We make doner grills and sell them through catering dealers. Their customers, busy kebab shops, can't find people to stand at the spit all evening. I want an automatic doner slicing robot for the counter: it roasts the meat on an upright spit with four electric heating zones, each set on its own, and slices it without a hand. Plan for 300 a year. It has to take a cone of up to 70 kg, 400 mm across and 550 mm tall, straight or widening downward by up to 8 degrees. Slices should be adjustable from 1 to 7 mm, and a full-height strip should take 3 seconds at most.

The slices must land at the front and stay at about 65 °C while the fat drains off. A full cone sheds some 7 litres, and that mustn't end up on the counter. The heat has to move nearer by hand, by at least 80 mm, as the meat shrinks. Heating is 7.2 kW on 400 V three-phase with neutral, 16 A a phase. The feet must land on the usual 800 x 800 mm stand. Keep the machine within 950 mm wide, 1,050 deep and 1,250 high, and under 130 kg, because two fitters carry it in with a lifting trolley.

It lives in hot fat and steam and gets wiped down every night, so IP21 and food-safe surfaces. The stop button must have the knife still within a second, and the head must not drop. Shop staff change the spit and the blade; the dealer's fitter does the rest with ordinary hand tools. We have what any firm in this trade has: welding, turning, milling, laser cutting, punching, folding and polishing in house, and suppliers for castings, mouldings, extrusions, rubber, springs, coatings, electronics and drives.

**Design reasoning**

**What the cone asks for**

A cone 400 mm across and 550 tall sets the knife's field: 200 mm of depth and 550 of height. One strip in 3 s means about 200 mm/s on average, so I plan for 300. The spit carries 70 kg, or 690 N. For the cut I assume 20 N of push and 6 N of drag at the blade's edge, both to be tested. The hard load is a fault: the feed driving the head into a frozen core of meat on the spit.

**Where the knife stands**

The path lies in one upright plane, so two slides and a turning spit cover it; a jointed arm would only add axes. A rigid ram from above fails on height. The meat's top stands at 866 mm, and 550 of stroke above that makes 1,416 against a limit of 1,250. Moving the spit to a fixed knife means moving the heater too, about 100 kg together. A column with lift, head and cabinet is roughly 45 kg.

So a column stands left of the spit and slides fore and aft. The heater stands behind the meat and the tray in front. The blade's edge travels from 244 to 14 mm from the spit's axis, and from 311 to 951 mm above the stand. The meat rests on a collar whose top is at 316 mm, because the head's shoe hangs 84 mm below the edge and must clear the hub at 191.

**Feed force and the spit that must survive it**

A closed-loop stepper of 0.55 N m on a screw of 10 mm lead stalls at 2π x 0.55 / 0.010 x 0.9 = 310 N. A belt moving 100 mm a turn would give only 35 N without a reducer. The screw turns at 480 rpm for 80 mm/s.

With 310 N midway between hub and top bush, 737 mm apart, the spit sees 57 N m. A 12 mm square bar takes that at 198 MPa with a flat toward the knife, just under the 205 MPa yield of 304. With a corner toward it the figure is 280 MPa, so the corners yield, but the bar folds only at about 83 N m. A 10 mm bar would fold at about 50. These sums leave out the blow of some 45 kg running in at 80 mm/s, which has to be worked out. The arm is 32 x 2 tube. The same force acts 331 mm to the side of its root: 103 N m on 1,331 mm³ is 77 MPa.

**Lift**

I allow 10 kg for carriage, arm and head: 98 N, plus 20 N for the cut. A 200 W servo with a 5:1 reducer and a 20-tooth pulley gives 190 N, and 570 N at its peak. A 16 x 10 ball screw would have to turn at 1,800 rpm over some 900 mm, near the speed at which it whips, so I use a toothed belt. A belt lets the head fall when power goes, so the servo has a brake. Two size 15 rails sit in milled seats of a 12 mm aluminium spine. A strip brush closes the slot, and ploughs part its bristles ahead of the carriage's tongue.

**Slice thickness**

A laser finds the meat, but thickness set by position alone would follow every error of laser, feed and bending meat. A shoe that rides on the meat below the blade sets it mechanically, with a gap of 0.5 to 10 mm. It touches 16 mm under the edge, so on an 8 degree cone the gap is set 2.2 mm wider than the slice. The thickest slice there is 7.8 mm.

The blade is 140 mm across and 2 mm thick, in hardened 420, on a 0.6 N m motor at 3,000 rpm. Drag needs 6 N x 0.07 m = 0.42 N m. Two unlike flats let the blade fit one way only.

**Turning and loading 70 kg**

A full cone has an inertia of about 1.4 kg m². Reaching 10 rpm in 0.3 s takes 5 N m; a stepper with a 40:1 worm is rated at 18. The shaft runs in two 6004 bearings, and the upper one carries the weight. The spit's foot drops through a funnel into a square hole and needs 13.5 mm of lift to leave it. The top socket slides up 100 mm and stays there under a thumb screw, which clears the tip by 40 mm.

The top support is bent tube. With the knife at the cone's top, about 285 of the 310 N reach the socket. Under 300 N there the post alone would move some 8 mm, so a 40 x 60 box tube braces it.

**Heat that moves**

Four 1.7 kW elements at 155 mm pitch heat from 265 to 880 mm, behind a glass-ceramic pane. With 400 W under the water that makes 7.2 kW. Two zones on one phase draw 14.8 A, which fits a 16 A fuse. The element box grows about 3 mm each way from its middle at 600 K over the room (310 mm x 17 x 10⁻⁶ x 600), so its outer fixings slide 3.5.

The heater slides 100 mm on one rail at its left, and a long rod with a knob on the right locks it. A tongue on the low housing keeps the left wing out of the column's way when the heater is forward.

**Slices, water and fat**

Slices fall on a perforated plate over warm water. Off a cone of less than about 80 mm radius some would miss it and land on the unheated deck behind, so a slide welded to the deck leads them to the plate at 45 degrees. A strip comes free at the collar, where the head stands 20 mm back and the shoe's rear edge is more than 50 mm from the axis; the slide begins at 44. It is 180 mm wide, for strips of up to 66 at that radius. Its top at 172 mm passes under the shoe at 227 and the head's side plate at 182. Fat on the deck runs off past both its ends. The well (441 x 253 x 57 mm) and the pan up to the overflow (497 x 374 x 14.5) hold 9 litres: 7 of fat and about 2 of water. Overflow and drain point to the open right side, for hoses to a bucket.

**Sheet, plate and bar for 300 a year**

Most pieces are 304 sheet of 1 to 3 mm, laser-cut and folded, which needs no dedicated tools at this volume. Thin sheet holds only two or three turns of thread, so most screws there go into clinch nuts. The plate for the feed rails is milled after the frame is welded, because welding would pull a finished face out of flat. Inside the housings, most pieces that carry drives and guides are aluminium, milled or cut from plate. The head's seams are welded tight and ground smooth.

Rails, screw, belt, motors, drivers, elements, valve and switchgear are bought.

**Cables**

The head's three cables run inside the arm, then through an energy chain behind a shield. Supply and base cables reach the cabinet through a second chain under the column. Element leads are nickel in mica and glass.

**Building and servicing**

Frame and feed come first, then deck and spit drive. The column is built complete on the bench and screwed on, followed by arm, heater, top support and bath. The feed motor leaves through a rear hatch. A loose 6 mm pin (not drawn, packed with each machine), pushed through holes in blade and guard, holds the spindle while one slotted screw is undone.

**Check against the brief**

- Cone: met for room, with 609 mm between collar and socket for 550 of meat, and 242 mm from axis to glass frame for a radius of 200. Whether softening meat holds on the 50 mm collar isn't shown: 690 N on about 1,800 mm² is 0.38 MPa. That needs a test with a full cone; if the meat slips, the collar must be wider and the knife's path there changed to suit.
- Slices 1 to 7 mm: met by geometry; cut quality to be tested.
- Strip in 3 s: 550 / 300 = 1.8 s plus ramps; cutting at that speed to be tested.
- Four zones, 7.2 kW, 16 A: met. The cabinet adds up to 0.8 kW of steady load on the third phase, 10.8 A in all there.
- Heater travel: met, 100 mm.
- Fat: met for volume, 9 litres with the water; how well the level deck drains is to be tested.
- Slices at the front: met by geometry, below a cone of about 80 mm radius by way of the slide; whether thin slices slip off it without sticking is to be tested. Holding 65 °C: to be tested.
- Size: within the limits as drawn, about 835 x 916 x 1,122 mm; 980 deep over the loop of the heater's cable, and 1,216 high with the socket lifted. Whether the knife's guard fits in the 115 mm of width and 70 of depth left is to be checked.
- Stand: met, the feet span about 670 x 675 mm.
- Mass: 115 kg as drawn; guard and catch must together stay under the 15 kg left, to be checked.
- IP21 and hygiene: to be tested.
- Stop: blade inertia 5.8 x 10⁻⁴ kg m² x 314 rad/s / 1.8 N m = 0.1 s, met by calculation. A head that can't drop: missed, as the lift's brake holds it only while the belt is whole. Before release, the carriage must get a catch that grips if the belt breaks; its room and stopping distance have to be worked out.
- Staff changes and hand tools: provided for, to be tried with users. Loading a full cone is missed: 70 kg need a lifting aid. Before release, a lifter that holds the cone upright must be added to the sale; arm and head close the front, so it has to come from the right, and its way over the lowered head's side plate has to be worked out.
- 300 a year: few dedicated tools. The blade's hole needs its own broach, and the bought lagging tray a forming mould.

Weak spots, of which I accept the first three:

- The heater hangs on one rail and may sink about 3 mm at its far side.
- The head backs off 20 mm to pass the collar, so a core of about 34 mm radius stays on the spit there.
- The right wing stops 12 degrees short of closed, to clear the head's side plate.
- At feed stall with a corner toward the knife, the spit can take a slight permanent bend. This one stays open: the feed driver's current must be limited so that the feed stalls below 227 N (310 x 205 / 280), and lower still by what the blow adds, or the spit needs a stronger steel.

The moving knife is not fenced in, and that is a miss I don't accept: before release, its travel needs a guard with a door that stops the machine as the stop button does. The risk assessment must settle how staff reach the slices, and the guard may use up the spare width, depth and mass. The model doesn't yet have the catch, the lifter or the guard with its door.

design.py (build123d, millimetres) builds the pieces and their assembly, and ends with product, the parts list, where each made piece names the folder of its shop programs. Its other words: bodies: what moves as one, the first standing still; joins: how the copies of a body hold; joints: a tree, each at 0 in the pose drawn; stops: copies that meet at the end of a range; couples: gears, screws, belts and cables; cables: drawn only; order: each copy with the way it comes from, and how far; show: about six seconds of the product at work; comes_out: pulls right out; bends: pressed aside as the other moves; carries: the load of its use; yearly: how many are made in a year; spec: the ratings, loads, sizes and flows of such a product; drives: what moves each axis; tools: tool points with their payload; unit: two parts of one bought reducer or screw. Part 1 of 6:

FILE: design.py
"""Automatic doner slicing robot with four electric heating zones."""
import math
from collections import defaultdict, namedtuple
from functools import cache

from build123d import *


# The machine's origin is on the floor under the spit. Column, heater and bath have origins of their own on the floor.
THIN, SHEET, STOUT, HEAVY, PLATE = 1.0, 1.5, 2.0, 3.0, 10.0  # stock thicknesses
SEAM = 0.2  # gap at a folded corner
K6 = 0.005  # a bearing seat on a shaft is larger by this, on the radius
TUBE_D, TUBE_WALL = 32, 2

# Travels
FEED_TRAVEL, LIFT_UP, LIFT_DOWN, HEATER_TRAVEL, SOCKET_LIFT = 230, 160, 480, 100, 100
SLICE, SLICE_MIN, SLICE_MAX = 3, 0.5, 10

# Frame
BOX, BOX_WALL, BOX_Z = 30, 2, 25
BOX_TOP = BOX_Z + BOX
CROSS_Y, CROSS_X = (-69, 320), (-455, 62)
STUB_Y, STUB_X = -300, (-300, -240)
FOOT_X, STUB_FOOT_X, FOOT_D, FOOT_BUSH_D, FOOT_STEM = (-438, 35), -282, 40, 16, (14, 54)
WEB_X, WEB_Y = (-263, -253), (-360, 356)  # the upright plate that carries the feed, from its milled face
WEB_T, WEB_FIELD_END, WEB_FIELD_TOP = 12, 262, 202  # it is milled after welding, except under the post seat
WEB_RAW, WEB_FIXTURE = WEB_X[1] - WEB_T, [(y, 70) for y in (-240, 20, 300)]  # screws through these holes hold it on the mill
BRIDGE_X, BRIDGE_Y = (-70, 60), (-63, 330)

# Low housing and deck
HOUSING_X, HOUSING_Y, HOUSING_Z = (-340, -251.5), (-363, 360), (46, 222)
WEB_TOP = HOUSING_Z[1] - SHEET
FENCE_X, FENCE_Y = -224.5, (76, 208)  # a tongue of the housing's top keeps the left wing out of the column's way
COVER_Y, COVER_Z, BRUSH_Z, BRUSH_CLIP, COVER_SLIT = (-359, 356), (84, 218), 66, 10, 7  # the feed cover slides out to the rear
DECK_HALF, DECK_FLAT, DECK_Y = 246.5, 229.5, (-86, 320)
DECK_Z, DECK_KNEE, DECK_RIM = 132.5, 144, 154
SLIDE_X, SLIDE_CREST = (-76, 104), (-44, 176)  # a slope from the hub to the deck's front edge leads the last slices to the plate

# Feed drive
FEED_RAIL_Z, FEED_RAIL_Y, FEED_RAIL_L = (105, 190), -285, 460
FEED_BLOCK_Y = (-10, 130)
SCREW_X, SCREW_Z, SCREW_D, SCREW_LEAD = -293, 147.5, 16, 10
SLED_Y, SLED_Z, SLED_T = (-52, 172), (82, 214), 20
NUT_L, NUT_FLANGE, NUT_PCD = 32, 10, 38
PEDESTAL_T, PEDESTAL_HALF, PEDESTAL_BOLT, BUFFER_L, RETAINER_T = 20, 30, 22, 11, 4
FIXED_Y = SLED_Y[1] + BUFFER_L
FLOATING_Y = SLED_Y[0] - NUT_L - NUT_FLANGE - FEED_TRAVEL - BUFFER_L
MOTOR_PLATE_Y, MOTOR_PLATE_T, MOTOR_PLATE_EDGE, COUPLING_Y, FEED_MOTOR_L = 247, 12, -31, 219, 62
NEMA23, NEMA23_HOLES, NEMA23_PILOT, NEMA23_FLANGE, NEMA23_SHAFT = 57, 47.14, 38.1, 5, 21  # NEMA 23 face
HATCH, HATCH_WINDOW, HATCH_SCREW = (74, 98), 60, 41  # the feed motor comes out through the housing's rear wall
SENSOR_H, SENSOR_GAP, SENSOR_EYE, FLAG_AT = 7, 1.5, 12, (-38, 76)  # a screw head trips the home sensor when the head is fully back from the meat

# Energy chains: the room inside, the height of its middle over the mounting face, and the bend radius
Chain = namedtuple("Chain", "d height radius")
FEED_CHAIN, LIFT_CHAIN = Chain(20, 22.5, 55), Chain(16, 14, 40)
CHAIN_WALL, CHAIN_GRIP, CHAIN_FOOT, CHAIN_FOOT_T = 2, 12, 24, 6
FEED_CHAIN_X, FEED_CHAIN_Y = -337, (140, 252)  # the fixed run; the fixed and the moving end
LIFT_ANCHOR_Z = 615
TRAY_X, TRAY_TAB_X, TRAY_TOP, TRAY_GATE = (-464, -306), (-415, -320), 60, 180
FEED_CABLES = {"mains": (8, -4, -4), "spit": (6, 4.5, 4.5), "feed": (6, -4, 4.5), "sensor": (3, 4.5, -4)}  # size, and lane outward and upward
HEAD_CABLES = {"knife": (6.5, -4), "hall": (4.5, 1.5), "laser": (3.5, 5.5)}  # size, lane

# Spit
HUB_D, HUB_Z, HUB_DISC_T, HUB_SCREW_R = 80, (136.5, 185), 6, 32
HUB_SEAT_Z, SHAFT_TOP = 152, 172
HUB_SPIGOT_D, HUB_SPIGOT_L, SPIT_SEAT, FUNNEL_D = 30, 7, 12.3, 18
HUB_WEB, HUB_RELIEF, HUB_DRAIN_D = 3, (26.5, 3), 6  # a solid web parts the spit's socket from the shaft, and the socket drains outward
SPIT_FOOT = HUB_Z[1] - HUB_SPIGOT_L - 0.5
SPIT, SPIT_TOP, SPIT_TIP_D, SPIT_TIP_L = 12, 985, 11.8, 70
SPIT_POINT, SPIT_POINT_L = 6, 3  # its foot finds the hub from 3 aside
COLLAR_D, COLLAR_Z = 50, 306
BARREL_D, BARREL_Z, BARREL_PCD, SPIGOT_D = 70, (104, 149), 60, 50
SPIT_BEARING_Z = (BARREL_Z[0], 129)
GASKET_T, GASKET_GAP, GASKET_STOP_D = 1.5, 1.2, 52.6  # squeezed by a fifth
WORM_Z, WORM_OFFSET, WORM_PCD, WORM_RATIO = (31, 94), 30, 65, 40  # size 30 worm reducer
CRADLE_HALF, CRADLE_TOP, CRADLE_PLAY = 44, 92, 2.5  # the reducer centres itself on the shaft; its screws are tightened last, in wide holes

# Top support
SUPPORT_Z, SUPPORT_END, SUPPORT_SLOPE, SUPPORT_BEND = 1076, 16, 30, 75
SUPPORT_JOINT, SUPPORT_SPIGOT = -26, 10  # the solid end is welded in and ground flush
POST_X, POST_Y = -248, 322
POST_FOOT_X, POST_FOOT_Y = (-328, -228), (268, 356)
POST_BRACE, POST_BRACE_TOP = (40, 60), 830
SOCKET_D, SOCKET_PLAY, SOCKET_BORE, SOCKET_Z, RING_D, RING_H, BUSH_L = 22, 0.05, 16, (925, 1116), 30, 14, 25
SOCKET_SCREW_L = 8

# Column, about its own middle
COLUMN_X, COLUMN_HALF, COLUMN_FRONT, COLUMN_CHAMFER, COLUMN_TOP = -403, 60, -66, 10.5, 1120
INNER_HALF, CAP_Z = COLUMN_HALF - SHEET, COLUMN_TOP - SHEET
RETURN_Y, SIDE_SCREW_Y = -26, -36
PANEL_Z, PANEL_PROUD, CONTROL_X = (648, 887), 1.5, -1
PANEL_FACE = COLUMN_FRONT - PANEL_PROUD
STOP_Z, SCREEN_Z, START_Z, SCREEN, SCREEN_STUDS = 865, 772, 677, (61, 105), (74, 104)
SHIELD_X, SHIELD_FRONT, SHIELD_KNEE, SHIELD_Z = (110, 136), -27, 59, 228
BASE_Z, BASE_REAR = (70, SLED_Z[0]), 278
SPINE_Y, SPINE_TOP = (78, 90), 1110
BRACE_X, BRACE_T, BRACE_FRONT, BRACE_TOP = 48, 12, -20, 202
CABINET_Y, CABINET_TOP, CABINET_RIGHT = (SPINE_Y[1] + SHEET, 346), 865, 58
DUCT_FRONT, DUCT_KNEE, DUCT_REAR = 96, (135, 112), 200

# Lift
ARM_X, ARM_Y, ARM_Z, ARM_BEND = 86, -145, 812, 75
LIFT_RAIL_X, LIFT_RAIL_Z, LIFT_BLOCK_Z, RAIL_SEAT_W, RAIL_SEAT_DEPTH = 39, (242, 1062), 48, 18, 1
CARRIAGE_Y, CARRIAGE_HALF, TONGUE, CARRIAGE_NOTCH = (41, 51), (56, 80), (108, 45), 46
FLANGE, FLANGE_T, FLANGE_BOLT = (44, 90), 8, 31
PULLEY_Z, PULLEY_TEETH, BELT_PITCH, BELT_Y, BELT_W = (160, 1085), 20, 5, 59.5, 15  # HTD 5M
PULLEY_R, BELT_BACK, TOOTH_R, TOOTH_SINK = 15.35, 17.1, 1.5, 0.55
GEARBOX_PCD, GEARBOX_PILOT, GEARBOX_SHAFT, GEARBOX_RATIO = 70, 50, 35, 5  # 60 mm planetary flange
CLAMP_L, CLAMP_SCREW_Y = 51, 55
LIFT_STOP, LIFT_STOP_L, LIFT_BUFFER = 20, 50, 20  # the carriage meets its buffers squarely, with 11 of rail to spare
SLOT_Y, SLOT_Z = (CARRIAGE_Y[0] - 0.6, CARRIAGE_Y[1] + 0.6), (248, 1056)  # too narrow for a finger
LIP_Y, LIP_T, LIP_STUD_PITCH = (2, 12), 1.5, 157  # the flange of the brush that closes the slot
BRISTLE_Y = (17, 55)  # the bristles lie along the panel and bend up or down, so they need no room behind it
PLOUGH_T, PLOUGH_Z = 4, (TONGUE[1] + 2, TONGUE[1] + 11, CARRIAGE_HALF[1] - 3)  # heel, knee and tip of the wedges that part them
LOOM_Z, LOOM_Y, LOOM_D = 715, 128, 24  # the head's cables enter the cabinet
IDLER_SLOT_Z = PULLEY_Z[1] - 2  # the idler drops 8 to take the belt and rises 4 to tighten it
PANEL_LOOM, PANEL_LOOM_D = (-40, 215), 20  # the control panel's cables pass the spine
FLOOR_LOOM, WEB_LOOM, WEB_LOOM_D = (-42, 301), (245, 78), 26  # the supply and the base's motor cables come up into the cabinet

# Electrics in the cabinet
CHASSIS_X, CHASSIS_Y, CHASSIS_Z = 46, (150, 335), (215, 850)
DIN_Z, SUPPLY_AT, DRIVER_Z, DRIVER_Y, BOARD_AT = 290, (242, 460), 650, (180, 222, 264, 306), (242, 782)
BOARD, BOARD_HOLES, BOARD_T = (100, 80), (92, 72), 1.6
PLUGS = {"driver 1": (-25.5, -33), "driver 2": (-8.5, -33), "driver 3": (8.5, -33), "driver 4": (25.5, -33), "lift home": (-43, -20), "laser": (-43, -5), "screen": (-43, 12),
         "feed home": (43, -20), "fan": (43, -6), "safety relay": (43, 7), "supply": (43, 21)}  # on the board, to the rear and up
FAN_AT, FAN_HOLES = (-5, 450), 71.5
DIN_Y = {"terminals": 163, "breaker": 184.5, "contactor 1": 207.5, "contactor 2": 235, "relay": 260.5, "logic": 290, "fuses": 320}
SUPPLY = (105, 218, 61)
SUPPLY_TERMINALS_Z = SUPPLY_AT[1] - SUPPLY[1] / 2 + 16

# Cutter head, about the blade's axis at the front of its housing
HEAD_AT, HEAD_TILT, HEAD_LEAN = (14, -39, 857), 12, 7
HEAD_HALF, HEAD_TOP, HEAD_UNDER, HEAD_L, HEAD_STEP, HEAD_BOTTOM = 51.5, 41, -47, 176, -91, -145
HEAD_INNER = HEAD_HALF - HEAVY
GUARD_D, GUARD_BORE, GUARD_U, GUARD_T, GUARD_THROAT = 170, 150, (1, 12.5), 4, -55
STRIPPER_GAP, STRIPPER_W, STRIPPER_HALF, STRIPPER_LAND = 0.5, 6, 40, 0.5  # a bevelled lip lifts the slice off the blade's back
RIM_RELIEF_W = -6  # from here down the guard's sides fall back parallel to the spit, clear of a slice of 10 on a cone of 8 degrees
SHIM_T, PRELOAD_H = 0.5, 1.5  # the shim is chosen from 0.1 to 1 to set the lip's gap within 0.1; a wave spring takes the play out of the bearings
HEAD_GASKET_T, HEAD_GASKET_GAP, BLOCK_PLAY = 2, 1.5, 0.4  # squeezed by a quarter between housing and guard
BLADE_D, BLADE_T, BLADE_U, BLADE_BEVEL, BLADE_PILOT = 140, 2, 9, 14, 14
BLADE_FLATS = {90: 5.5, 210: 6.2}  # angle and distance: the two are unlike, so the blade fits one way only
BLADE_SCREW_L, BLADE_LOCK_R, BLADE_LOCK_D = 12, 30, 6  # a pin through blade and guard holds the spindle for a blade change
BLOCK_U, KNIFE_BEARING_U, KNIFE_SET_U, KNIFE_MOTOR_L = -45, (-31, -15), -37.5, 101
KNIFE_SOCKET, KNIFE_SOCKET_Z, KNIFE_PLUG_L = (28, 14), (-52, -38), 28  # under the motor, facing the rear, so that the plug goes in with the cutter
SPLASH_ROOT, SPLASH_ANGLE, SPLASH_L, SPLASH_LIP, SPLASH_W = -41, 42.5, 167, 16, (-193, -48, 18)
SHOE_TOP, SHOE_KNEE, SHOE_BOTTOM, SHOE_REAR, SHOE_T = -82, -119, -150, -156, 5
SHOE_LEAN = 10  # the face leans back under its top edge, clear of a cone that widens downward by 8 degrees
LASER_AT, LASER_TURN, LASER_T = (-92, -52, -94), -30, 20  # it looks past the shoe, beside the falling slices
LASER_FOOT_Y, LASER_LOOM, LASER_LOOM_D = (-130, -94), (-112, -97), 10

# Heater, about the middle of its front face
HEATER_Y, HEATER_HALF, HEATER_DEPTH, HEATER_Z = 256, 213, 176, (195, 931)
FLOOR_TOP, LID_TOP = HEATER_Z[0] + STOUT, HEATER_Z[1] + SHEET
WINDOW_HALF, WINDOW_Z, INLET_DEPTH = 110, (240, 902), 36
GLASS_RAIL_X, GLASS_FRONT, GLASS_Z, GLASS_HALF, GLASS_T, SILL_NOTCH = (111, 133), -14, 211, 124, 4, (68, 88)
ZONE_Z, ZONE, ZONE_PITCH, ZONE_Y, ZONE_SCREW_X, LAGGING_T = 340, (200, 150, 25), 155, 55, 80, 20
ZONE_LUG_T, ZONE_LUG_Z, ZONE_LUG_H = 8, (-25, 13), 40
BUSH_D, BUSH_BORE, BUSH_FLANGE_D, BUSH_PLAY, BOX_GROWTH, ZONE_GROWTH = 6, 4.2, 14, 0.3, 3.5, 1.5  # hot sheet slides under bushes in slots, by so much each way
BUSH_H = THIN + BUSH_PLAY + THIN
TERMINAL_BUSH_L, BEAD, BEADS = 30, 7, 5  # ceramic beads cover the elements' nickel tails
VENT_W = 4  # too narrow for a finger
PIVOT, EAR_R, WING_L, WING_OFFSET, WING_LIP, WING_PIN = (196, -18), 24, 123, 9, 16, 16
WING_OPEN, WING_LEFT, WING_RIGHT, WING_RELIEF = 57, 57, 44, 226
WING_SHUT = {-1: 0, 1: 12}  # the right wing stops short of the head's side plate
WING_TOE, WING_TOE_Z = 58, 219  # the left wing's toe runs along the fence
SWITCH_X, SWITCH_Y, SWITCH_Z = (268, 370), (36, 110), (283, 900)
KNOB_Z, KNOB_PITCH, KNOB_D, KNOB_SCREWS, LAMP_Z = 440, 88, 54, 28, 334
SWITCH_MID = sum(SWITCH_X) / 2
LOOM_HOLE, CONDUIT_D, CONDUIT_BORE = (136, 337), 32, 28.8  # rigid conduit, IEC 61386-21, threaded M32 x 1.5
ELBOW_LEG, ELBOW_D, ELBOW_BEND, ELBOW_THREAD = 45, 38, 26, 16
SWITCH_BACK_Y = LOOM_HOLE[0] - ELBOW_LEG  # the back is set in to make room for the elbow
CARRIER_X, CARRIER_Y, CARRIER_Z, CARRIER_HOLE = (-223, -HEATER_HALF), (36, 430), (155, 218), (275, 168)
HEATER_RAIL_Z, HEATER_RAIL_Y, HEATER_RAIL_L, HEATER_BLOCK_Y = 190, 42, 300, (90, 190)
CARRIER_BAR, CARRIER_BAR_Z, CARRIER_SCREW_Y, DOWEL_DEPTH = (25, 6), (250, 464), (285, 411), 7
GLAND_AT, GLAND_D = (-165, 235), 20
HEATER_STOP_OFFSET = 18  # the slide's two stops lie above and below its rail
LOCK_Y, LOCK_Z, LOCK_END = 348, 177, 204  # the knob rides close under the heater's floor, clear of the deck's back

# Bath, about its middle
BATH_Y, PAN_HALF, PAN_Z, PAN_REAR = -251.5, (250, 188.5), (109, 175), 21.5
WELL_HALF, WELL_Y, WELL_Z = 222, (-125, 131.5), 52  # the well sunk in the box: with the pan it holds 9 litres below the overflow
DRAIN_AT, DRAIN_MOUTH, DRAIN_BORE, DRAIN_HEX, DRAIN_SOCKET_L, DRAIN_VALVE_L, DRAIN_THREAD_L = (125, 62.5), 18, 15, 26, 34, 52, 14
OVERFLOW_AT, OVERFLOW_Z, OVERFLOW_END, OVERFLOW_D, OVERFLOW_BEND = (165, 177), (62, 125), 225, 14, 28
BULB_AT, BULB_TUBE_D, BULB_TUBE_L, BULB_D, BULB_L = (60, 60), 8, 90, 6, 75  # the thermostat's bulb lies in the water, 2.5 over the well's floor
G12, G12_PITCH = 20.955, 1.814  # G 1/2
TUB_HALF, TUB_Y, TUB_Z = 235, (-177.5, 167.5), 33
TUB_SCREW_X, TUB_SCREW_Z = (-200, 49), 45
PAN_LUG, PAN_LUG_DROP = (24, 18), 11  # four lugs under the pan are screwed to the box at its left and rear
BATH_FOOT_X, BATH_FOOT_Y = 203, (-72, 137)
GRID_Z, GRID_HALF, GRID_Y = 128, 246, (-185, 163)
GRID_HEM, GRID_RIB_HALF, GRID_RIB_Y = 14, 241, 7.5
PERF_D, PERF_PITCH, PERF_REAR, PERF_ROWS, PERF_COLUMNS, FINGER, FINGER_D = 6, (26, 14), 140.5, 23, 19, (227.5, -6.5), 14
LOUVRE, LOUVRE_Y, LOUVRE_PITCH, LOUVRE_Z = (48, 10, 5), -110, 72, 75  # the punch forms a wedge
DIAL_X, BATH_LAMP_X, DIAL_Z, DIAL_D, TICK_R, TICK = 166, 98, 73, 54, 31, (4, 1)

MACHINE = Location()
COLUMN = Pos(COLUMN_X, 0, 0)
LIFT = COLUMN * Pos(0, 0, ARM_Z)
HEATER = Pos(0, HEATER_Y, 0)
BATH = Pos(0, BATH_Y, 0)
HEAD = Pos(*HEAD_AT)
TILTED = HEAD * Rot(HEAD_TILT, 0, 0)
LEANING = HEAD * Rot(HEAD_LEAN, 0, 0)
WAYS = {"+X": (1, 0, 0), "-X": (-1, 0, 0), "+Y": (0, 1, 0), "-Y": (0, -1, 0), "+Z": (0, 0, 1), "-Z": (0, 0, -1)}
CUT = Mode.SUBTRACT
SIDES = (-1, 1)


# ---------------------------------------------------------------- sketches and features

def outline(corners):
    """A face through corners (x, y) or (x, y, radius)."""
    ends = []
    for before, corner, after in zip(corners[-1:] + corners, corners, corners[1:] + corners[:1]):
        at, radius = Vector(*corner[:2]), corner[2] if len(corner) > 2 else 0
        back, on = (Vector(*before[:2]) - at).normalized(), (Vector(*after[:2]) - at).normalized()
        half = math.radians(back.get_angle(on)) / 2
        run = radius / math.tan(half)
        ends.append((at + back * run, at + (back + on).normalized() * radius * (1 / math.sin(half) - 1) if radius else None, at + on * run))
    arcs = [Edge.make_three_point_arc(a, m, b) for a, m, b in ends if m is not None]
    lines = [Edge.make_line(a[2], b[0]) for a, b in zip(ends, ends[1:] + ends[:1]) if (a[2] - b[0]).length > 1e-6]
    return Face(Wire.combine(arcs + lines)[0])


def rectangle(x0, x1, y0, y1, radius=0):
    return outline([(x0, y0, radius), (x1, y0, radius), (x1, y1, radius), (x0, y1, radius)])


def slot(x, y, width, height):
    return rectangle(x - width / 2, x + width / 2, y - height / 2, y + height / 2, min(width, height) / 2)


def circle(d, x=0, y=0):
    return Pos(x, y) * Face(Wire.make_circle(d / 2))


def hexagon(across):
    return outline([polar(across / math.sqrt(3), 60 * k) for k in range(6)])


def polar(radius, angle, x=0, y=0):
    return x + radius * math.cos(math.radians(angle)), y + radius * math.sin(math.radians(angle))


def square(across, x=0, y=0):
    """The four corners of a hole pattern."""
    a, b = across if isinstance(across, tuple) else (across, across)
    return [(x + i * a / 2, y + k * b / 2) for i in SIDES for k in SIDES]


def strip(points, t):
    """The section of a folded sheet: the points follow one face, the metal lies to their left, the inside radius is t."""
    ways = [(Vector(*b) - Vector(*a)).normalized() for a, b in zip(points, points[1:])]
    near, far = [], []
    for point, a, b in zip(points, ways[:1] + ways, ways + ways[-1:]):
        turn, shift = a.cross(b).Z, (a + b) * (t / (1 + a.dot(b)))
        near.append((*point, 0 if abs(turn) < 1e-9 else 2 * t if turn > 0 else t))
        far.append((point[0] - shift.Y, point[1] + shift.X, 0 if abs(turn) < 1e-9 else t if turn > 0 else 2 * t))
    return outline(near + far[::-1])


def prism(sketch, axis, start, end, mode=Mode.ADD):
    """Extrudes a sketch, or several, along an axis. Sketches are drawn in (y, z), (x, z) or (x, y)."""
    plane = {"X": Plane.YZ.offset(start), "Y": Plane.XZ.offset(-start), "Z": Plane.XY.offset(start)}[axis]
    faces = sketch if isinstance(sketch, list) else [sketch]
    extrude([plane * face for face in faces], end - start, dir=WAYS["+" + axis], mode=mode)


def block(x0, x1, y0, y1, z0, z1, mode=Mode.ADD):
    prism(rectangle(x0, x1, y0, y1), "Z", z0, z1, mode)


def turned(profile, mode=Mode.ADD):
    """Revolves a half section of (radius, z) about z."""
    revolve(Plane.XZ * outline(profile), Axis.Z, mode=mode)


def ring(outer, bore, z0, z1, lead=0):
    """A turned ring with its edges broken by lead."""
    a, b = bore / 2, outer / 2
    if not lead:
        return turned([(a, z0), (b, z0), (b, z1), (a, z1)])
    turned([(a + lead, z0), (b - lead, z0), (b, z0 + lead), (b, z1 - lead), (b - lead, z1), (a + lead, z1), (a, z1 - lead), (a, z0 + lead)])


def tray(x0, x1, y0, y1, t, left=0, right=0, front=0, rear=0):
    """A sheet on z = 0 with walls of these heights folded up. Front and rear walls lap the others' ends."""
    bend = 2 * t
    xa, xb, ya, yb = x0 + bend * bool(left), x1 - bend * bool(right), y0 + bend * bool(front), y1 - bend * bool(rear)
    with BuildPart() as folded:
        prism(strip([(x0, left)] * bool(left) + [(x0, 0), (x1, 0)] + [(x1, right)] * bool(right), t), "Y", ya, yb)
        prism(strip([(y0, front)] * bool(front) + [(y0, 0), (y1, 0)] + [(y1, rear)] * bool(rear), t), "X", xa, xb)
        for x, height in ((x0, left), (x1 - t, right)):
            if height:
                block(x, x + t, y0 + (t + SEAM) * bool(front), y1 - (t + SEAM) * bool(rear), bend, height)
        for y, height in ((y0, front), (y1 - t, rear)):
            if height:
                block(x0, x1, y, y + t, bend, height)
    return folded.part


def hung(z):
    """Turns a tray upside down under z; its front becomes the rear."""
    return Pos(0, 0, z) * Rot(180, 0, 0)


def bent_tube(points, radius, outside=TUBE_D, bore=TUBE_D - 2 * TUBE_WALL):
    with BuildLine() as path:
        FilletPolyline(*points, radius=radius)
    start = Plane(points[0], z_dir=Vector(points[1]) - Vector(points[0]))
    sweep(start * Face(Wire.make_circle(outside / 2), [Wire.make_circle(bore / 2)]), path.wire())


def facing(way, *point):
    """A place whose z axis points this way."""
    return Location(Plane(point, x_dir=(0, 1, 0) if way[1] == "X" else (1, 0, 0), z_dir=WAYS[way]))


def seen(frame, point, on=MACHINE):
    """A point of one frame in the coordinates of another."""
    return tuple((on.inverse() * frame * Pos(*point)).position)


# ---------------------------------------------------------------- screws and their holes

PITCH = {3: 0.5, 4: 0.7, 5: 0.8, 6: 1.0, 8: 1.25, 10: 1.5, 12: 1.0}
CLEARANCE = {3: 3.4, 4: 4.5, 5: 5.5, 6: 6.6, 8: 9}
CAP_HEAD = {3: 5.5, 4: 7, 5: 8.5, 6: 10, 8: 13}
BUTTON_HEAD = {3: 5.7, 4: 7.6, 5: 9.5, 6: 10.5, 8: 14}
NUTS = {"Nut": {3: (5.5, 2.4), 4: (7, 3.2), 5: (8, 4.7)}, "Thin nut": {8: (13, 4), 10: (16, 5), 12: (18, 6)}, "Lock nut": {5: (8, 4.7), 12: (19, 7)}}
CLINCH = {3: (4.2, 6.3, 1.5), 4: (5.4, 7.9, 2), 5: (6.4, 8.7, 2), 6: (8.7, 11, 4)}
STANDOFF = {3: 4.2, 4: 7.1}
WASHERS = {6: (6.4, 1.6), 10: (10.5, 2)}
STANDARDS = {"Cap screw": "ISO4762", "Button screw": "ISO7380", "Countersunk screw": "ISO10642", "Set screw": "ISO4026", "Nut": "ISO4032", "Thin nut": "ISO4035",
             "Washer": "ISO7089", "Wave washer": "DIN137", "Clinch nut": "CLINCH", "Standoff": "STANDOFF", "Stud": "STUD"}
HARDWARE = defaultdict(list)  # name: the place and the body of each copy
Fixing = namedtuple("Fixing", "kind d length places copies body")


def size_of(name):
    kind, size = name.rsplit(" M", 1)
    d, _, length = size.partition("x")
    return kind, int(d), float(length or 0)


def placed(name, body, places):
    copies = [f"{name}-{len(HARDWARE[name]) + k + 1}" for k in range(len(places))]
    HARDWARE[name] += [(place, body) for place in places]
    return Fixing(*size_of(name), places, copies, body)


def fixing(name, body, frame, way, points):
    """A set of like fasteners whose heads face one way."""
    return placed(name, body, [frame * facing(way, *point) for point in points])


def clinch(grip, *sets):
    """Clinch nuts for these screws, in a sheet whose far face lies grip under their heads."""
    return [placed(f"Clinch nut M{screws.d}", screws.body, [place * Pos(0, 0, -grip) * Rot(180, 0, 0) for place in screws.places]) for screws in sets]


def drill(fixings, on, profile):
    for each in fixings:
        tool = Solid.revolve(Plane.XZ * outline(profile(each)), 360, Axis.Z)
        add([on.inverse() * place * tool for place in each.places], mode=CUT)


def clear(*fixings, on=MACHINE, d=None):
    """Clearance holes, countersunk where the head asks for it."""
    def profile(f):
        r, head = (d or CLEARANCE[f.d]) / 2, 1.12 * f.d
        mouth = [(0, 1), (head + 1, 1), (r, r - head)] if f.kind == "Countersunk screw" else [(0, 0), (r, 0)]
        return mouth + [(r, -f.length), (0, -f.length)]
    drill(fixings, on, profile)


def tap(*fixings, on=MACHINE, past=8):
    """Tapped through holes."""
    drill(fixings, on, lambda f: [(0, 2), (f.d / 2, 2), (f.d / 2, -f.length - past), (0, -f.length - past)])


def tap_blind(*fixings, on=MACHINE):
    """Tapped two pitches past the screw's tip, drilled two more."""
    def profile(f):
        core, thread, hole = round(f.d - PITCH[f.d] + 0.01, 1) / 2, f.length + 2 * PITCH[f.d], f.length + 4 * PITCH[f.d]
        return [(0, 0), (f.d / 2, 0), (f.d / 2, -thread), (core, -thread), (core, -hole), (0, -hole - 0.6 * core)]
    drill(fixings, on, profile)


def press_holes(sheet, on=MACHINE):
    """Holes for the self-clinching nuts, standoffs and studs of a sheet."""
    def profile(f):
        r = (CLINCH[f.d][0] if f.kind == "Clinch nut" else STANDOFF[f.d] if f.kind == "Standoff" else f.d) / 2
        return [(0, 4), (r, 4), (r, -4), (0, -4)]
    drill(PRESSED[sheet], on, profile)


@cache
def make_fastener(name):
    kind, d, length = size_of(name)
    r = d / 2
    shank = [(r, 0), (r, 0.12 * d - length), (0.38 * d, -length), (0, -length)]
    with BuildPart() as fastener:
        if kind == "Cap screw":
            turned([(0, d), (CAP_HEAD[d] / 2 - 0.08 * d, d), (CAP_HEAD[d] / 2, 0.9 * d), (CAP_HEAD[d] / 2, 0)] + shank)
            prism(hexagon(0.8 * d), "Z", 0.45 * d, d, CUT)
        elif kind == "Button screw":
            turned([(0, 0.55 * d), (0.4 * d, 0.55 * d), (0.45 * BUTTON_HEAD[d], 0.22 * d), (BUTTON_HEAD[d] / 2, 0.08 * d), (BUTTON_HEAD[d] / 2, 0)] + shank)
            prism(hexagon(0.6 * d), "Z", 0.2 * d, d, CUT)
        elif kind == "Countersunk screw":
            turned([(0, 0), (1.12 * d, 0), (r, -0.62 * d)] + shank[1:])
            prism(hexagon(0.6 * d), "Z", -0.4 * d, 0, CUT)
        elif kind == "Set screw":
            turned([(0, 0)] + shank)
            prism(hexagon(r), "Z", -r, 0, CUT)
        elif kind in NUTS:
            across, height = NUTS[kind][d]
            prism(hexagon(across), "Z", 0, height)
            prism(circle(d), "Z", 0, height, CUT)
        elif kind == "Washer":
            ring(2 * d, WASHERS[d][0], 0, WASHERS[d][1])
        elif kind == "Wave washer":
            ring(2 * d, 1.05 * d, 0, 0.5)
        elif kind == "Clinch nut":
            ring(CLINCH[d][0], d, -0.9, 0)
            ring(CLINCH[d][1], d, 0, CLINCH[d][2])
        elif kind == "Standoff":
            ring(STANDOFF[d], d, 0, length)
        else:
            prism(circle(d), "Z", 0, length)
    return fastener.part


def fasteners(name):
    return [place * make_fastener(name) for place, _ in HARDWARE[name]]


# Profile rail guides, HGR with HGH-CA blocks
Guide = namedtuple("Guide", "width height total block length holes screw depth bore counterbore sunk")
GUIDE_20 = Guide(20, 17.5, 30, 44, 77.5, (32, 36), 5, 6, 6, 9.5, 8.5)
GUIDE_15 = Guide(15, 15, 28, 34, 61.4, (26, 26), 4, 5, 4.5, 7.5, 5.3)
RAIL_PITCH = 60
FEED_RAIL_HOLES, HEATER_RAIL_HOLES = range(20, FEED_RAIL_L, RAIL_PITCH), range(30, HEATER_RAIL_L, RAIL_PITCH)
SLED_X = (WEB_X[0] - GUIDE_20.total - SLED_T, WEB_X[0] - GUIDE_20.total)
LIFT_RAIL_Y, LIFT_RAIL_L = SPINE_Y[0] + RAIL_SEAT_DEPTH, LIFT_RAIL_Z[1] - LIFT_RAIL_Z[0]
LIFT_RAIL_HOLES = range(20, LIFT_RAIL_L, RAIL_PITCH)
LIFT_SEATS = [s * (LIFT_RAIL_X + (RAIL_SEAT_W - GUIDE_15.width) / 2) for s in SIDES]  # each rail lies against its seat's inner shoulder
LIFT_STOP_Z = [ARM_Z + travel + s * (CARRIAGE_NOTCH + LIFT_BUFFER + LIFT_STOP / 2) for s, travel in zip(SIDES, (-LIFT_DOWN, LIFT_UP))]
LIFT_STOPS = [COLUMN * Pos(0, 0, z) * Rot(0, angle, 0) for z, angle in zip(LIFT_STOP_Z, (180, 0))]
BUFFER_Y = sum(CARRIAGE_Y) / 2
PLOUGHS = [LIFT * Pos(CARRIAGE_HALF[0] + PLOUGH_T / 2, 0, 0) * Rot(0, angle, 0) for angle in (180, 0)]
LIFT_HOME_AT = (BUFFER_Y - SENSOR_EYE, LIFT_STOP_Z[1] - 2)  # in (y, z): the carriage's notch trips it at the top
CABINET_FLOOR = BASE_Z[1] + HEAVY

# The chains' ends: z leads away from the chain and y out of the mounting face
LIFT_CHAIN_X, LIFT_CHAIN_Y = CABINET_RIGHT + LIFT_CHAIN.height, CARRIAGE_Y[1] + LIFT_CHAIN.height
FEED_CHAIN_ENDS = [Location(Plane((FEED_CHAIN_X - 2 * FEED_CHAIN.radius * k, y, z), x_dir=WAYS[way], z_dir=WAYS["+Y"])) for k, (y, z, way) in enumerate(zip(FEED_CHAIN_Y, (BOX_Z, BASE_Z[0]), ("-X", "+X")))]
LIFT_CHAIN_END = LIFT * Pos(LIFT_CHAIN_X, CARRIAGE_Y[1], -TONGUE[1])
LIFT_CHAIN_ANCHOR = COLUMN * Pos(CABINET_RIGHT, LIFT_CHAIN_Y + 2 * LIFT_CHAIN.radius, LIFT_ANCHOR_Z) * Rot(0, 0, -90)


def chain_holes(chain, y=CHAIN_FOOT_T):
    return [(chain.d / 2 + 16, y, CHAIN_FOOT * k) for k in (0.25, 0.75)]


# Head corners in (y, z): top front, top rear, bottom rear, foot and top of the step, under the front
HEAD_FRONT = GUARD_U[0] - HEAD_GASKET_GAP
HEAD_A, HEAD_B, HEAD_G = (seen(TILTED, (0, u, w), HEAD)[1:] for u, w in ((HEAD_FRONT, HEAD_TOP), (-HEAD_L, HEAD_TOP), (HEAD_FRONT, HEAD_UNDER)))
HEAD_C = (HEAD_B[0] + (HEAD_B[1] - HEAD_BOTTOM) * math.tan(math.radians(HEAD_LEAN)), HEAD_BOTTOM)
HEAD_D = (HEAD_STEP, HEAD_BOTTOM)
HEAD_E = (HEAD_STEP, HEAD_G[1] - (HEAD_G[0] - HEAD_STEP) * math.tan(math.radians(HEAD_TILT)))
HEAD_REAR = seen(HEAD, (0, *HEAD_B), LEANING)[1]
SHOE_FACE = seen(TILTED, (0, BLADE_U + BLADE_T, -BLADE_D / 2), HEAD)[1] - SLICE
LASER = HEAD * Pos(*LASER_AT) * Rot(0, 0, LASER_TURN)
LASER_HOLES, LASER_PLUG = [(s * 14, -8) for s in SIDES], (14, -20)
WINGS = {s: HEATER * Pos(s * PIVOT[0], PIVOT[1], 0) * Rot(0, 0, s * angle) for s, angle in ((-1, WING_LEFT), (1, WING_RIGHT))}
WING_Z = (FLOOR_TOP + 0.5, HEATER_Z[1] - 0.5)
ZONES = [ZONE_Z + k * ZONE_PITCH for k in range(4)]
KNOBS = [KNOB_Z + k * KNOB_PITCH for k in range(4)]
FEET = [(x, y) for x in FOOT_X for y in CROSS_Y] + [(STUB_FOOT_X, STUB_Y)]
BATH_FEET = [(s * BATH_FOOT_X, y) for s in SIDES for y in BATH_FOOT_Y]
JUNCTION_AT, FEED_HOME_AT = (215, 95), (FLAG_AT[0] - FEED_TRAVEL - SENSOR_EYE, FLAG_AT[1])  # in (y, z)

# Cap screws are A4-80, the others A2-70. Set screws, stop screws and the screws of the drives, the hub and the head go in with thread locker
# Fasteners of the base
FOOT_NUTS = fixing("Thin nut M10", "frame", MACHINE, "-Z", [(x, y, BOX_Z) for x, y in FEET])
HEATER_BLOCK_SCREWS = fixing("Countersunk screw M5x14", "frame", MACHINE, "-X", [(WEB_X[0] + 1, y, z) for at in HEATER_BLOCK_Y for z, y in square(GUIDE_20.holes, HEATER_RAIL_Z, at)])
FEED_RAIL_SCREWS = fixing("Cap screw M5x16", "frame", MACHINE, "-X", [(WEB_X[0] - GUIDE_20.height + GUIDE_20.sunk, FEED_RAIL_Y + y, z) for z in FEED_RAIL_Z for y in FEED_RAIL_HOLES])
PEDESTAL_SCREWS = fixing("Cap screw M5x60", "frame", MACHINE, "-X", [(SCREW_X - 22, y, SCREW_Z + s * PEDESTAL_BOLT) for y in (FLOATING_Y - PEDESTAL_T / 2, FIXED_Y + PEDESTAL_T / 2) for s in SIDES])
RETAINER_SCREWS = fixing("Button screw M4x10", "frame", MACHINE, "+Y", [(SCREW_X + s * 17.5, FIXED_Y + PEDESTAL_T + RETAINER_T, SCREW_Z + s * 6) for s in SIDES])
SCREW_LOCK_NUT = fixing("Lock nut M12x1", "feed screw", MACHINE, "+Y", [(SCREW_X, FIXED_Y + PEDESTAL_T + 4, SCREW_Z)])
COUPLING_SCREWS = fixing("Set screw M4x6", "feed screw", MACHINE, "-X", [(SCREW_X - 6 - flat, COUPLING_Y + y, SCREW_Z) for y, flat in ((6, 4.5), (24, 3.5))])
COUPLING_KEY_Y = COUPLING_SCREWS.places[1].position.Y
FEED_MOTOR_SCREWS = fixing("Cap screw M4x12", "frame", MACHINE, "+Y", [(x, MOTOR_PLATE_Y + MOTOR_PLATE_T + NEMA23_FLANGE, z) for x, z in square(NEMA23_HOLES, SCREW_X, SCREW_Z)])
MOTOR_PLATE_SCREWS = fixing("Countersunk screw M5x20", "frame", MACHINE, "+X", [(WEB_X[1], MOTOR_PLATE_Y + MOTOR_PLATE_T / 2, SCREW_Z + s * 15) for s in SIDES])
COUPLING_GUARD_SCREWS = fixing("Button screw M4x6", "frame", MACHINE, "-X", [(SCREW_X + MOTOR_PLATE_EDGE - THIN, MOTOR_PLATE_Y + MOTOR_PLATE_T / 2, SCREW_Z + s * 12) for s in SIDES])
FEED_HOME_SCREW = fixing("Cap screw M3x12", "frame", MACHINE, "-X", [(WEB_RAW - SENSOR_H, *FEED_HOME_AT)])
TRAY_SCREWS = fixing("Button screw M3x6", "frame", MACHINE, "-Z", [(x, y, BOX_Z - SHEET) for y in CROSS_Y for x in (TRAY_TAB_X[0] + 15, TRAY_TAB_X[1] - 15)])
FEED_CHAIN_SCREWS = [fixing("Button screw M4x12", body, place, "+Y", chain_holes(FEED_CHAIN)) for body, place in zip(("frame", "column"), FEED_CHAIN_ENDS)]
HATCH_SCREWS = fixing("Button screw M3x6", "frame", MACHINE, "+Y", [(SCREW_X, HOUSING_Y[1] + SHEET, SCREW_Z + s * HATCH_SCREW) for s in SIDES])
HOUSING_SCREWS = fixing("Button screw M4x8", "frame", MACHINE, "+X", [(HOUSING_X[1], y, 80) for y in (-310, -110)])
FEED_COVER_SCREWS = fixing("Button screw M3x6", "frame", MACHINE, "-X", [(HOUSING_X[0], y, HOUSING_Z[1] - 12) for y in (-340, -115, 135, 335)])
POST_SCREWS = fixing("Cap screw M8x20", "frame", MACHINE, "+Z", [(POST_FOOT_X[0] + x, POST_FOOT_Y[0] + y, HOUSING_Z[1] + PLATE) for x, y in ((50, 13), (12, 13), (12, 45), (12, 77))])
DECK_POINTS = [(x, 280) for x in (-45, 35)]
DECK_STUDS = fixing("Stud M4x10", "frame", MACHINE, "-Z", [(x, y, DECK_Z + SHEET) for x, y in DECK_POINTS])
DECK_NUTS = fixing("Nut M4", "frame", MACHINE, "-Z", [(x, y, DECK_Z - HEAVY) for x, y in DECK_POINTS])
BARREL_SCREWS = fixing("Cap screw M4x12", "frame", MACHINE, "-Z", [(*polar(BARREL_PCD / 2, 90 * k), DECK_Z - HEAVY) for k in range(4)])
WORM_POINTS = [polar(WORM_PCD / 2, 45 + 90 * k) for k in range(4)]
WORM_WASHERS, WORM_SCREWS = (fixing(name, "frame", MACHINE, "-Z", [(x, y, WORM_Z[0] - HEAVY - z) for x, y in WORM_POINTS]) for name, z in (("Washer M6", 0), ("Cap screw M6x14", WASHERS[6][1])))
CRADLE_SCREWS = fixing("Cap screw M6x12", "frame", MACHINE, "+X", [(BRIDGE_X[1], s * 30, CRADLE_TOP - 14) for s in SIDES])
JUNCTION_SCREWS = fixing("Button screw M4x10", "frame", MACHINE, "-X", [(BRIDGE_X[0] - 3, JUNCTION_AT[0] + s * 52, JUNCTION_AT[1] - 22) for s in SIDES])
HUB_SET_SCREW = fixing("Set screw M6x10", "spit", MACHINE, "-X", [(-20, 0, HUB_SEAT_Z + 8)])
HUB_SCREWS = fixing("Countersunk screw M5x16", "spit", MACHINE, "+Z", [(s * HUB_SCREW_R, 0, HUB_Z[1] + HUB_DISC_T) for s in SIDES])
RING_SCREWS = [fixing("Set screw M4x4", "socket", MACHINE, way, [(s * (RING_D - SOCKET_PLAY) / 2, 0, SUPPORT_Z + (TUBE_D + RING_H) / 2)]) for way, s in zip(("-X", "+X"), SIDES)]

# Fasteners of the column
SLED_SCREWS = fixing("Cap screw M5x25", "column", MACHINE, "-X", [(SLED_X[0], y, z) for at in FEED_BLOCK_Y for level in FEED_RAIL_Z for z, y in square(GUIDE_20.holes, level, at)])
FLAG_SCREW = fixing("Cap screw M5x25", "column", MACHINE, "+X", [(WEB_RAW - SENSOR_H - SENSOR_GAP - 5, *FLAG_AT)])
FLAG_NUT = fixing("Nut M5", "column", MACHINE, "+X", [(SLED_X[1], *FLAG_AT)])
NUT_HOUSING_SCREWS = fixing("Cap screw M6x45", "column", MACHINE, "-Y", [(sum(SLED_X) / 2, SLED_Y[0] - NUT_L, SCREW_Z + s * 33) for s in SIDES])
BALL_NUT_SCREWS = fixing("Cap screw M5x20", "column", MACHINE, "-Y", [(x, SLED_Y[0] - NUT_L - NUT_FLANGE, z) for x, z in square(NUT_PCD / math.sqrt(2), SCREW_X, SCREW_Z)])
BASE_SCREWS = fixing("Cap screw M8x25", "column", MACHINE, "-Z", [(sum(SLED_X) / 2, y, BASE_Z[0]) for y in (-10, 40, 80, 130)])
SPINE_SCREWS = fixing("Cap screw M6x25", "column", COLUMN, "-Z", [(x, sum(SPINE_Y) / 2, BASE_Z[0]) for x in (-16, 14, 44)])
BRACE_FOOT_SCREWS = fixing("Cap screw M6x25", "column", COLUMN, "-Z", [(s * BRACE_X, y, BASE_Z[0]) for s in SIDES for y in (-5, 45)])
BRACE_SCREWS = fixing("Countersunk screw M6x25", "column", COLUMN, "+Y", [(s * BRACE_X, SPINE_Y[1], z) for s in SIDES for z in (140, 188)])
LIFT_STOP_SCREWS = fixing("Countersunk screw M8x25", "column", COLUMN, "+Y", [(0, SPINE_Y[1], z) for z in LIFT_STOP_Z])
LIFT_HOME_SCREW = fixing("Cap screw M3x12", "column", COLUMN, "-X", [(-LIFT_STOP / 2 - SENSOR_H, *LIFT_HOME_AT)])
LIFT_RAIL_SCREWS = fixing("Cap screw M4x16", "column", COLUMN, "-Y", [(s * LIFT_RAIL_X, LIFT_RAIL_Y - GUIDE_15.height + GUIDE_15.sunk, LIFT_RAIL_Z[0] + z) for s in SIDES for z in LIFT_RAIL_HOLES])
GEARBOX_SCREWS = fixing("Cap screw M5x20", "column", COLUMN, "-Y", [(x, SPINE_Y[0], z) for x, z in square(GEARBOX_PCD / math.sqrt(2), 0, PULLEY_Z[0])])
PULLEY_SCREW = fixing("Set screw M4x6", "lift pulley", COLUMN, "-X", [(-13, BELT_Y + BELT_W + 6.5, PULLEY_Z[0])])
JACK_SCREW = fixing("Cap screw M5x30", "column", COLUMN, "+Z", [(0, sum(SPINE_Y) / 2, SPINE_TOP)])
AXLE_WASHER = fixing("Washer M10", "column", COLUMN, "+Y", [(0, SPINE_Y[1], PULLEY_Z[1])])
AXLE_NUT = fixing("Thin nut M10", "column", COLUMN, "+Y", [(0, SPINE_Y[1] + 2, PULLEY_Z[1])])
CARRIAGE_SCREWS = fixing("Cap screw M4x14", "lift", COLUMN, "-Y", [(x, CARRIAGE_Y[0], z) for at in square((2 * LIFT_RAIL_X, 2 * LIFT_BLOCK_Z), 0, ARM_Z) for x, z in square(GUIDE_15.holes, *at)])
COMB_SCREWS = fixing("Cap screw M5x20", "lift", COLUMN, "-Y", [(-3, CARRIAGE_Y[0], ARM_Z + s * 18) for s in SIDES])
PLOUGH_SCREWS = fixing("Button screw M3x10", "lift", LIFT, "+X", [(CARRIAGE_HALF[0] + PLOUGH_T, sum(CARRIAGE_Y) / 2, s * (PLOUGH_Z[0] + 5)) for s in SIDES])
CLAMP_SCREWS = fixing("Cap screw M4x12", "lift", COLUMN, "-X", [(-BELT_BACK - 4, CLAMP_SCREW_Y, ARM_Z + s * 8) for s in SIDES])
ARM_SCREWS = fixing("Cap screw M8x18", "lift", COLUMN, "-Y", [(ARM_X, CARRIAGE_Y[0] - FLANGE_T, ARM_Z + s * FLANGE_BOLT) for s in SIDES])
LIFT_CHAIN_SCREWS = fixing("Button screw M4x12", "lift", LIFT_CHAIN_END, "+Y", chain_holes(LIFT_CHAIN))
LIFT_ANCHOR_SCREWS = fixing("Button screw M4x8", "column", LIFT_CHAIN_ANCHOR, "-Y", chain_holes(LIFT_CHAIN, -SHEET))
LIP_POINTS = [(sum(LIP_Y) / 2, z) for z in range(SLOT_Z[0] + 10, SLOT_Z[1], LIP_STUD_PITCH)]
LIP_STUDS, LIP_NUTS = (fixing(name, "column", COLUMN, "-X", [(x, y, z) for y, z in LIP_POINTS]) for name, x in (("Stud M3x8", COLUMN_HALF), ("Nut M3", INNER_HALF - LIP_T - SHEET)))
SHELL_SCREWS = fixing("Button screw M4x10", "column", COLUMN, "-X", [(-COLUMN_HALF, sum(SPINE_Y) / 2, z) for z in (115, 480, 720, 1085)])
SLOT_PANEL_SCREWS = fixing("Button screw M4x10", "column", COLUMN, "+X", [(COLUMN_HALF, sum(SPINE_Y) / 2, z) for z in (115, 220, 610, 840, 1085)])  # none where the chain's bend passes

RETURN_SCREWS = fixing("Button screw M3x6", "column", COLUMN, "+X", [(COLUMN_HALF, SIDE_SCREW_Y, z) for z in (110, 190)])
PANEL_SCREWS = [fixing("Button screw M3x6", "column", COLUMN, way, [(s * COLUMN_HALF, SIDE_SCREW_Y, z) for z in (PANEL_Z[0] + 16, PANEL_Z[1] - 18)]) for way, s in zip(("-X", "+X"), SIDES)]
SCREEN_PINS = fixing("Stud M3x8", "column", COLUMN, "+Y", [(x, PANEL_FACE, z) for x, z in square(SCREEN_STUDS, CONTROL_X, SCREEN_Z)])
SCREEN_NUTS = fixing("Nut M3", "column", COLUMN, "+Y", [(x, PANEL_FACE + SHEET + 3, z) for x, z in square(SCREEN_STUDS, CONTROL_X, SCREEN_Z)])
CAP_SCREWS = fixing("Button screw M3x6", "column", COLUMN, "+Z", [(x, y, COLUMN_TOP) for x, y in ((-50, -50), (-50, 2), (-50, 68), (-2, -56))])
CAP_SIDE_SCREWS = fixing("Button screw M3x6", "column", COLUMN, "+Z", [(50, y, COLUMN_TOP) for y in (-15, 48)])
SHIELD_SCREWS = fixing("Button screw M5x12", "column", COLUMN, "+Y", [(20, SPINE_Y[1] + SHEET, z) for z in (930, 1050)])
CABINET_POINTS, ACCESS_D = [(20, z) for z in (260, 540, 820)], 11
CABINET_SCREWS = fixing("Button screw M5x12", "column", COLUMN, "+Y", [(x, CABINET_Y[0] + SHEET, z) for x, z in CABINET_POINTS])
CABINET_FOOT_SCREWS = fixing("Button screw M5x20", "column", COLUMN, "-Z", [(CABINET_RIGHT - 13, y, BASE_Z[0]) for y in (125, 255)])
CHASSIS_POINTS = square((CHASSIS_Y[1] - CHASSIS_Y[0] - 24, CHASSIS_Z[1] - CHASSIS_Z[0] - 24), sum(CHASSIS_Y) / 2, sum(CHASSIS_Z) / 2)
CHASSIS_STANDOFFS = fixing("Standoff M4x10", "column", COLUMN, "-X", [(CABINET_RIGHT, y, z) for y, z in CHASSIS_POINTS])
CHASSIS_SCREWS = fixing("Button screw M4x8", "column", COLUMN, "-X", [(CHASSIS_X, y, z) for y, z in CHASSIS_POINTS])
DIN_SCREWS = fixing("Button screw M4x6", "column", COLUMN, "-X", [(CHASSIS_X - 1, y, DIN_Z) for y in (CHASSIS_Y[0] + 9, CHASSIS_Y[1] - 9)])
SUPPLY_SCREWS = fixing("Button screw M4x6", "column", COLUMN, "+X", [(CHASSIS_X + STOUT, y, z) for y, z in square((50, 150), *SUPPLY_AT)])
DRIVER_SCREWS = fixing("Button screw M4x8", "column", COLUMN, "-X", [(CHASSIS_X - 3, y, DRIVER_Z + s * 56) for y in DRIVER_Y for s in SIDES])
BOARD_STANDOFFS = fixing("Standoff M3x10", "column", COLUMN, "-X", [(CHASSIS_X + STOUT, y, z) for y, z in square(BOARD_HOLES, *BOARD_AT)])
BOARD_SCREWS = fixing("Button screw M3x6", "column", COLUMN, "-X", [(CHASSIS_X - 8 - BOARD_T, y, z) for y, z in square(BOARD_HOLES, *BOARD_AT)])
FAN_SCREWS = fixing("Button screw M4x16", "column", COLUMN, "+Y", [(x, CABINET_Y[1] + 6, z) for x, z in square(FAN_HOLES, *FAN_AT)])
DOOR_SCREWS = fixing("Button screw M3x6", "column", COLUMN, "-X", [(-INNER_HALF - THIN, y, z) for y in (CABINET_Y[0] + 10, CABINET_Y[1] - 10) for z in (110, 475, 840)])

# Fasteners of the head
HEAD_TOP_SCREWS = fixing("Button screw M3x8", "lift", TILTED, "+Z", [(s * 21, -17, HEAD_TOP) for s in SIDES])
HEAD_SIDE_SCREWS = fixing("Button screw M5x12", "lift", TILTED, "-X", [(-HEAD_HALF, -28, s * 12) for s in SIDES])
HEAD_REAR_SCREW = fixing("Button screw M3x6", "lift", LEANING, "-Y", [(-26, HEAD_REAR, -58)])  # it shuts the port for the head's leak test
KNIFE_MOTOR_SCREWS = fixing("Cap screw M4x45", "lift", TILTED, "+Y", [(x, GUARD_U[0] - 7, w) for x, w in square(NEMA23_HOLES)])
GUARD_SCREWS = fixing("Countersunk screw M4x12", "lift", TILTED, "+Y", [(x, GUARD_U[0] + GUARD_T, w) for x, w in square((72, 40))])
KNIFE_SET_SCREW = fixing("Set screw M4x4", "knife", TILTED, "+Z", [(0, KNIFE_SET_U, 7.5)])
LASER_SCREWS = fixing("Cap screw M3x25", "lift", LASER, "-Z", [(x, y, -LASER_T / 2) for x, y in LASER_HOLES])
LASER_FOOT_SCREWS = fixing("Button screw M4x8", "lift", HEAD, "-X", [(-HEAD_HALF - STOUT, LASER_LOOM[0] + s * 12, LASER_LOOM[1]) for s in SIDES])
SPLASH_SCREWS = fixing("Cap screw M5x10", "lift", LEANING, "+X", [(HEAD_HALF + HEAVY, -64, w) for w in (8, -24)])
SHOE_SCREWS = fixing("Cap screw M5x14", "lift", HEAD, "-X", [(-HEAD_HALF - SHOE_T, y, -132) for y in (-140, -108)])

# Fasteners of the heater
HEATER_RAIL_SCREWS = fixing("Cap screw M5x14", "heater", MACHINE, "-X", [(CARRIER_X[0] - GUIDE_20.height + GUIDE_20.sunk, HEATER_RAIL_Y + y, HEATER_RAIL_Z) for y in HEATER_RAIL_HOLES])
HEATER_STOP_SCREW = fixing("Button screw M8x25", "heater", MACHINE, "+X", [(CARRIER_X[1], HEATER_BLOCK_Y[1] + GUIDE_20.length / 2 + HEATER_TRAVEL + 4, HEATER_RAIL_Z - HEATER_STOP_OFFSET)])
KNOB_NUT = fixing("Thin nut M8", "lock", MACHINE, "+X", [(LOCK_END - 16, LOCK_Y, LOCK_Z)])
HEATER_DOWEL = (HEATER_BLOCK_Y[0] - GUIDE_20.length / 2 - 3, HEATER_RAIL_Z + HEATER_STOP_OFFSET)
CARRIER_SCREWS = fixing("Button screw M6x20", "heater", MACHINE, "-X", [(CARRIER_X[0], y, z) for y in CARRIER_SCREW_Y for z in CARRIER_BAR_Z])
ZONE_SCREWS = fixing("Cap screw M4x30", "heater", HEATER, "+Y", [(s * ZONE_SCREW_X, ZONE_Y + (BUSH_H if s > 0 else THIN) + LAGGING_T + THIN, z) for z in ZONES for s in SIDES])
BOX_MIDDLE = 570  # the element box is held fast here and grows up and down; each element is held fast at its left screw
BOX_POINTS = [(s * (WINDOW_HALF + 13), BOX_MIDDLE + 310 * k) for s in SIDES for k in (-1, 0, 1)]
BOX_SLIDES = [(x, z) for x, z in BOX_POINTS if z != BOX_MIDDLE]
SLIDE_BUSHES = [HEATER * facing("+Y", x, SHEET, z) for x, z in BOX_SLIDES] + [HEATER * facing("+Y", ZONE_SCREW_X, ZONE_Y, z) for z in ZONES]
BOX_STUDS = fixing("Stud M4x8", "heater", HEATER, "+Y", [(x, 0, z) for x, z in BOX_POINTS])
BOX_NUTS = fixing("Nut M4", "heater", HEATER, "+Y", [(x, SHEET + (THIN if z == BOX_MIDDLE else BUSH_H), z) for x, z in BOX_POINTS])
BACK_SCREWS = fixing("Button screw M3x6", "heater", HEATER, "+Y", [(s * (HEATER_HALF - 10), HEATER_DEPTH + THIN, z) for s in SIDES for z in (220, 560, 895)])
LID_SCREWS = fixing("Button screw M3x6", "heater", HEATER, "+Z", [(s * 142, 14, LID_TOP) for s in SIDES])
LID_SIDE_SCREW = fixing("Button screw M3x6", "heater", HEATER, "+X", [(HEATER_HALF + SHEET, 140, 920)])
TOP_BAR_SCREWS = fixing("Countersunk screw M3x16", "heater", HEATER, "+Z", [(s * 79, 9, LID_TOP + PLATE) for s in SIDES])
HEATER_TERMINAL_AT = (120, 120)
TERMINAL_STUDS, TERMINAL_NUTS = (fixing(name, "heater", HEATER, "+Z", [(HEATER_TERMINAL_AT[0] + s * 30, HEATER_TERMINAL_AT[1], z) for s in SIDES]) for name, z in (("Stud M4x10", HEATER_Z[0]), ("Nut M4", FLOOR_TOP + 4)))
WING_SCREWS = [fixing(name, "heater", HEATER, way, [(s * PIVOT[0], PIVOT[1], z) for s in SIDES]) for name, way, z in (("Button screw M5x10", "-Z", HEATER_Z[0]), ("Button screw M5x25", "+Z", LID_TOP))]
WING_WASHERS = [fixing("Wave washer M5", "heater", HEATER, way, [(s * PIVOT[0], PIVOT[1], z) for s in SIDES]) for way, z in (("+Z", FLOOR_TOP), ("-Z", HEATER_Z[1]))]
WING_NUTS = [fixing("Lock nut M5", "heater", HEATER, way, [(s * PIVOT[0], PIVOT[1], z) for s in SIDES]) for way, z in (("+Z", WING_Z[0] + SHEET), ("-Z", WING_Z[1] - SHEET))]
WING_PINS, WING_PIN_NUTS = ({s: fixing(name, body, WINGS[s], "-Z", [(0, -WING_PIN, WING_Z[1] - SHEET - z)]) for s, body in zip(SIDES, ("left wing", "right wing"))}
                            for name, z in (("Cap screw M5x6", CLINCH[5][2]), ("Clinch nut M5", 0)))
BRACKET_POINTS = [(y, z) for y in (SWITCH_Y[0] + 16, SWITCH_Y[1] - 13) for z in (SWITCH_Z[0] + 13, SWITCH_Z[1] - 13)]
BRACKET_SCREWS = fixing("Button screw M4x6", "heater", HEATER, "+X", [(HEATER_HALF + SHEET, y, z) for y, z in BRACKET_POINTS])
SWITCH_ENDS = (("-Z", SWITCH_Z[0] - SHEET), ("+Z", SWITCH_Z[1] + SHEET))
SWITCH_SCREWS = [fixing("Button screw M3x6", "heater", HEATER, way, [(SWITCH_MID + x, SWITCH_Y[0] + y, z) for x, y in ((-40, 12), (0, 9), (40, 12))]) for way, z in SWITCH_ENDS]
SWITCH_BACK_SCREWS = [fixing("Button screw M3x8", "heater", HEATER, way, [(SWITCH_MID + s * 40, SWITCH_Y[1] - 8, z) for s in SIDES]) for way, z in SWITCH_ENDS]
REGULATOR_SCREWS = fixing("Button screw M4x6", "heater", HEATER, "-Y", [(SWITCH_MID + s * KNOB_SCREWS / 2, SWITCH_Y[0], z) for z in KNOBS for s in SIDES])
SWITCH_LAMP_NUT = fixing("Thin nut M10x0.75", "heater", HEATER, "+Y", [(SWITCH_MID, SWITCH_Y[0] + SHEET, LAMP_Z)])

# Fasteners of the bath
BATH_FOOT_NUTS = fixing("Clinch nut M6", "frame", BATH, "+Z", [(x, y, TUB_Z + THIN) for x, y in BATH_FEET])
TUB_NUTS = fixing("Clinch nut M5", "frame", BATH, "-Y", [(x, TUB_Y[1] - THIN, TUB_SCREW_Z) for x in TUB_SCREW_X])
TUB_SCREWS = fixing("Cap screw M5x6", "frame", BATH, "+Y", [(x, TUB_Y[1] + BOX_WALL, TUB_SCREW_Z) for x in TUB_SCREW_X])
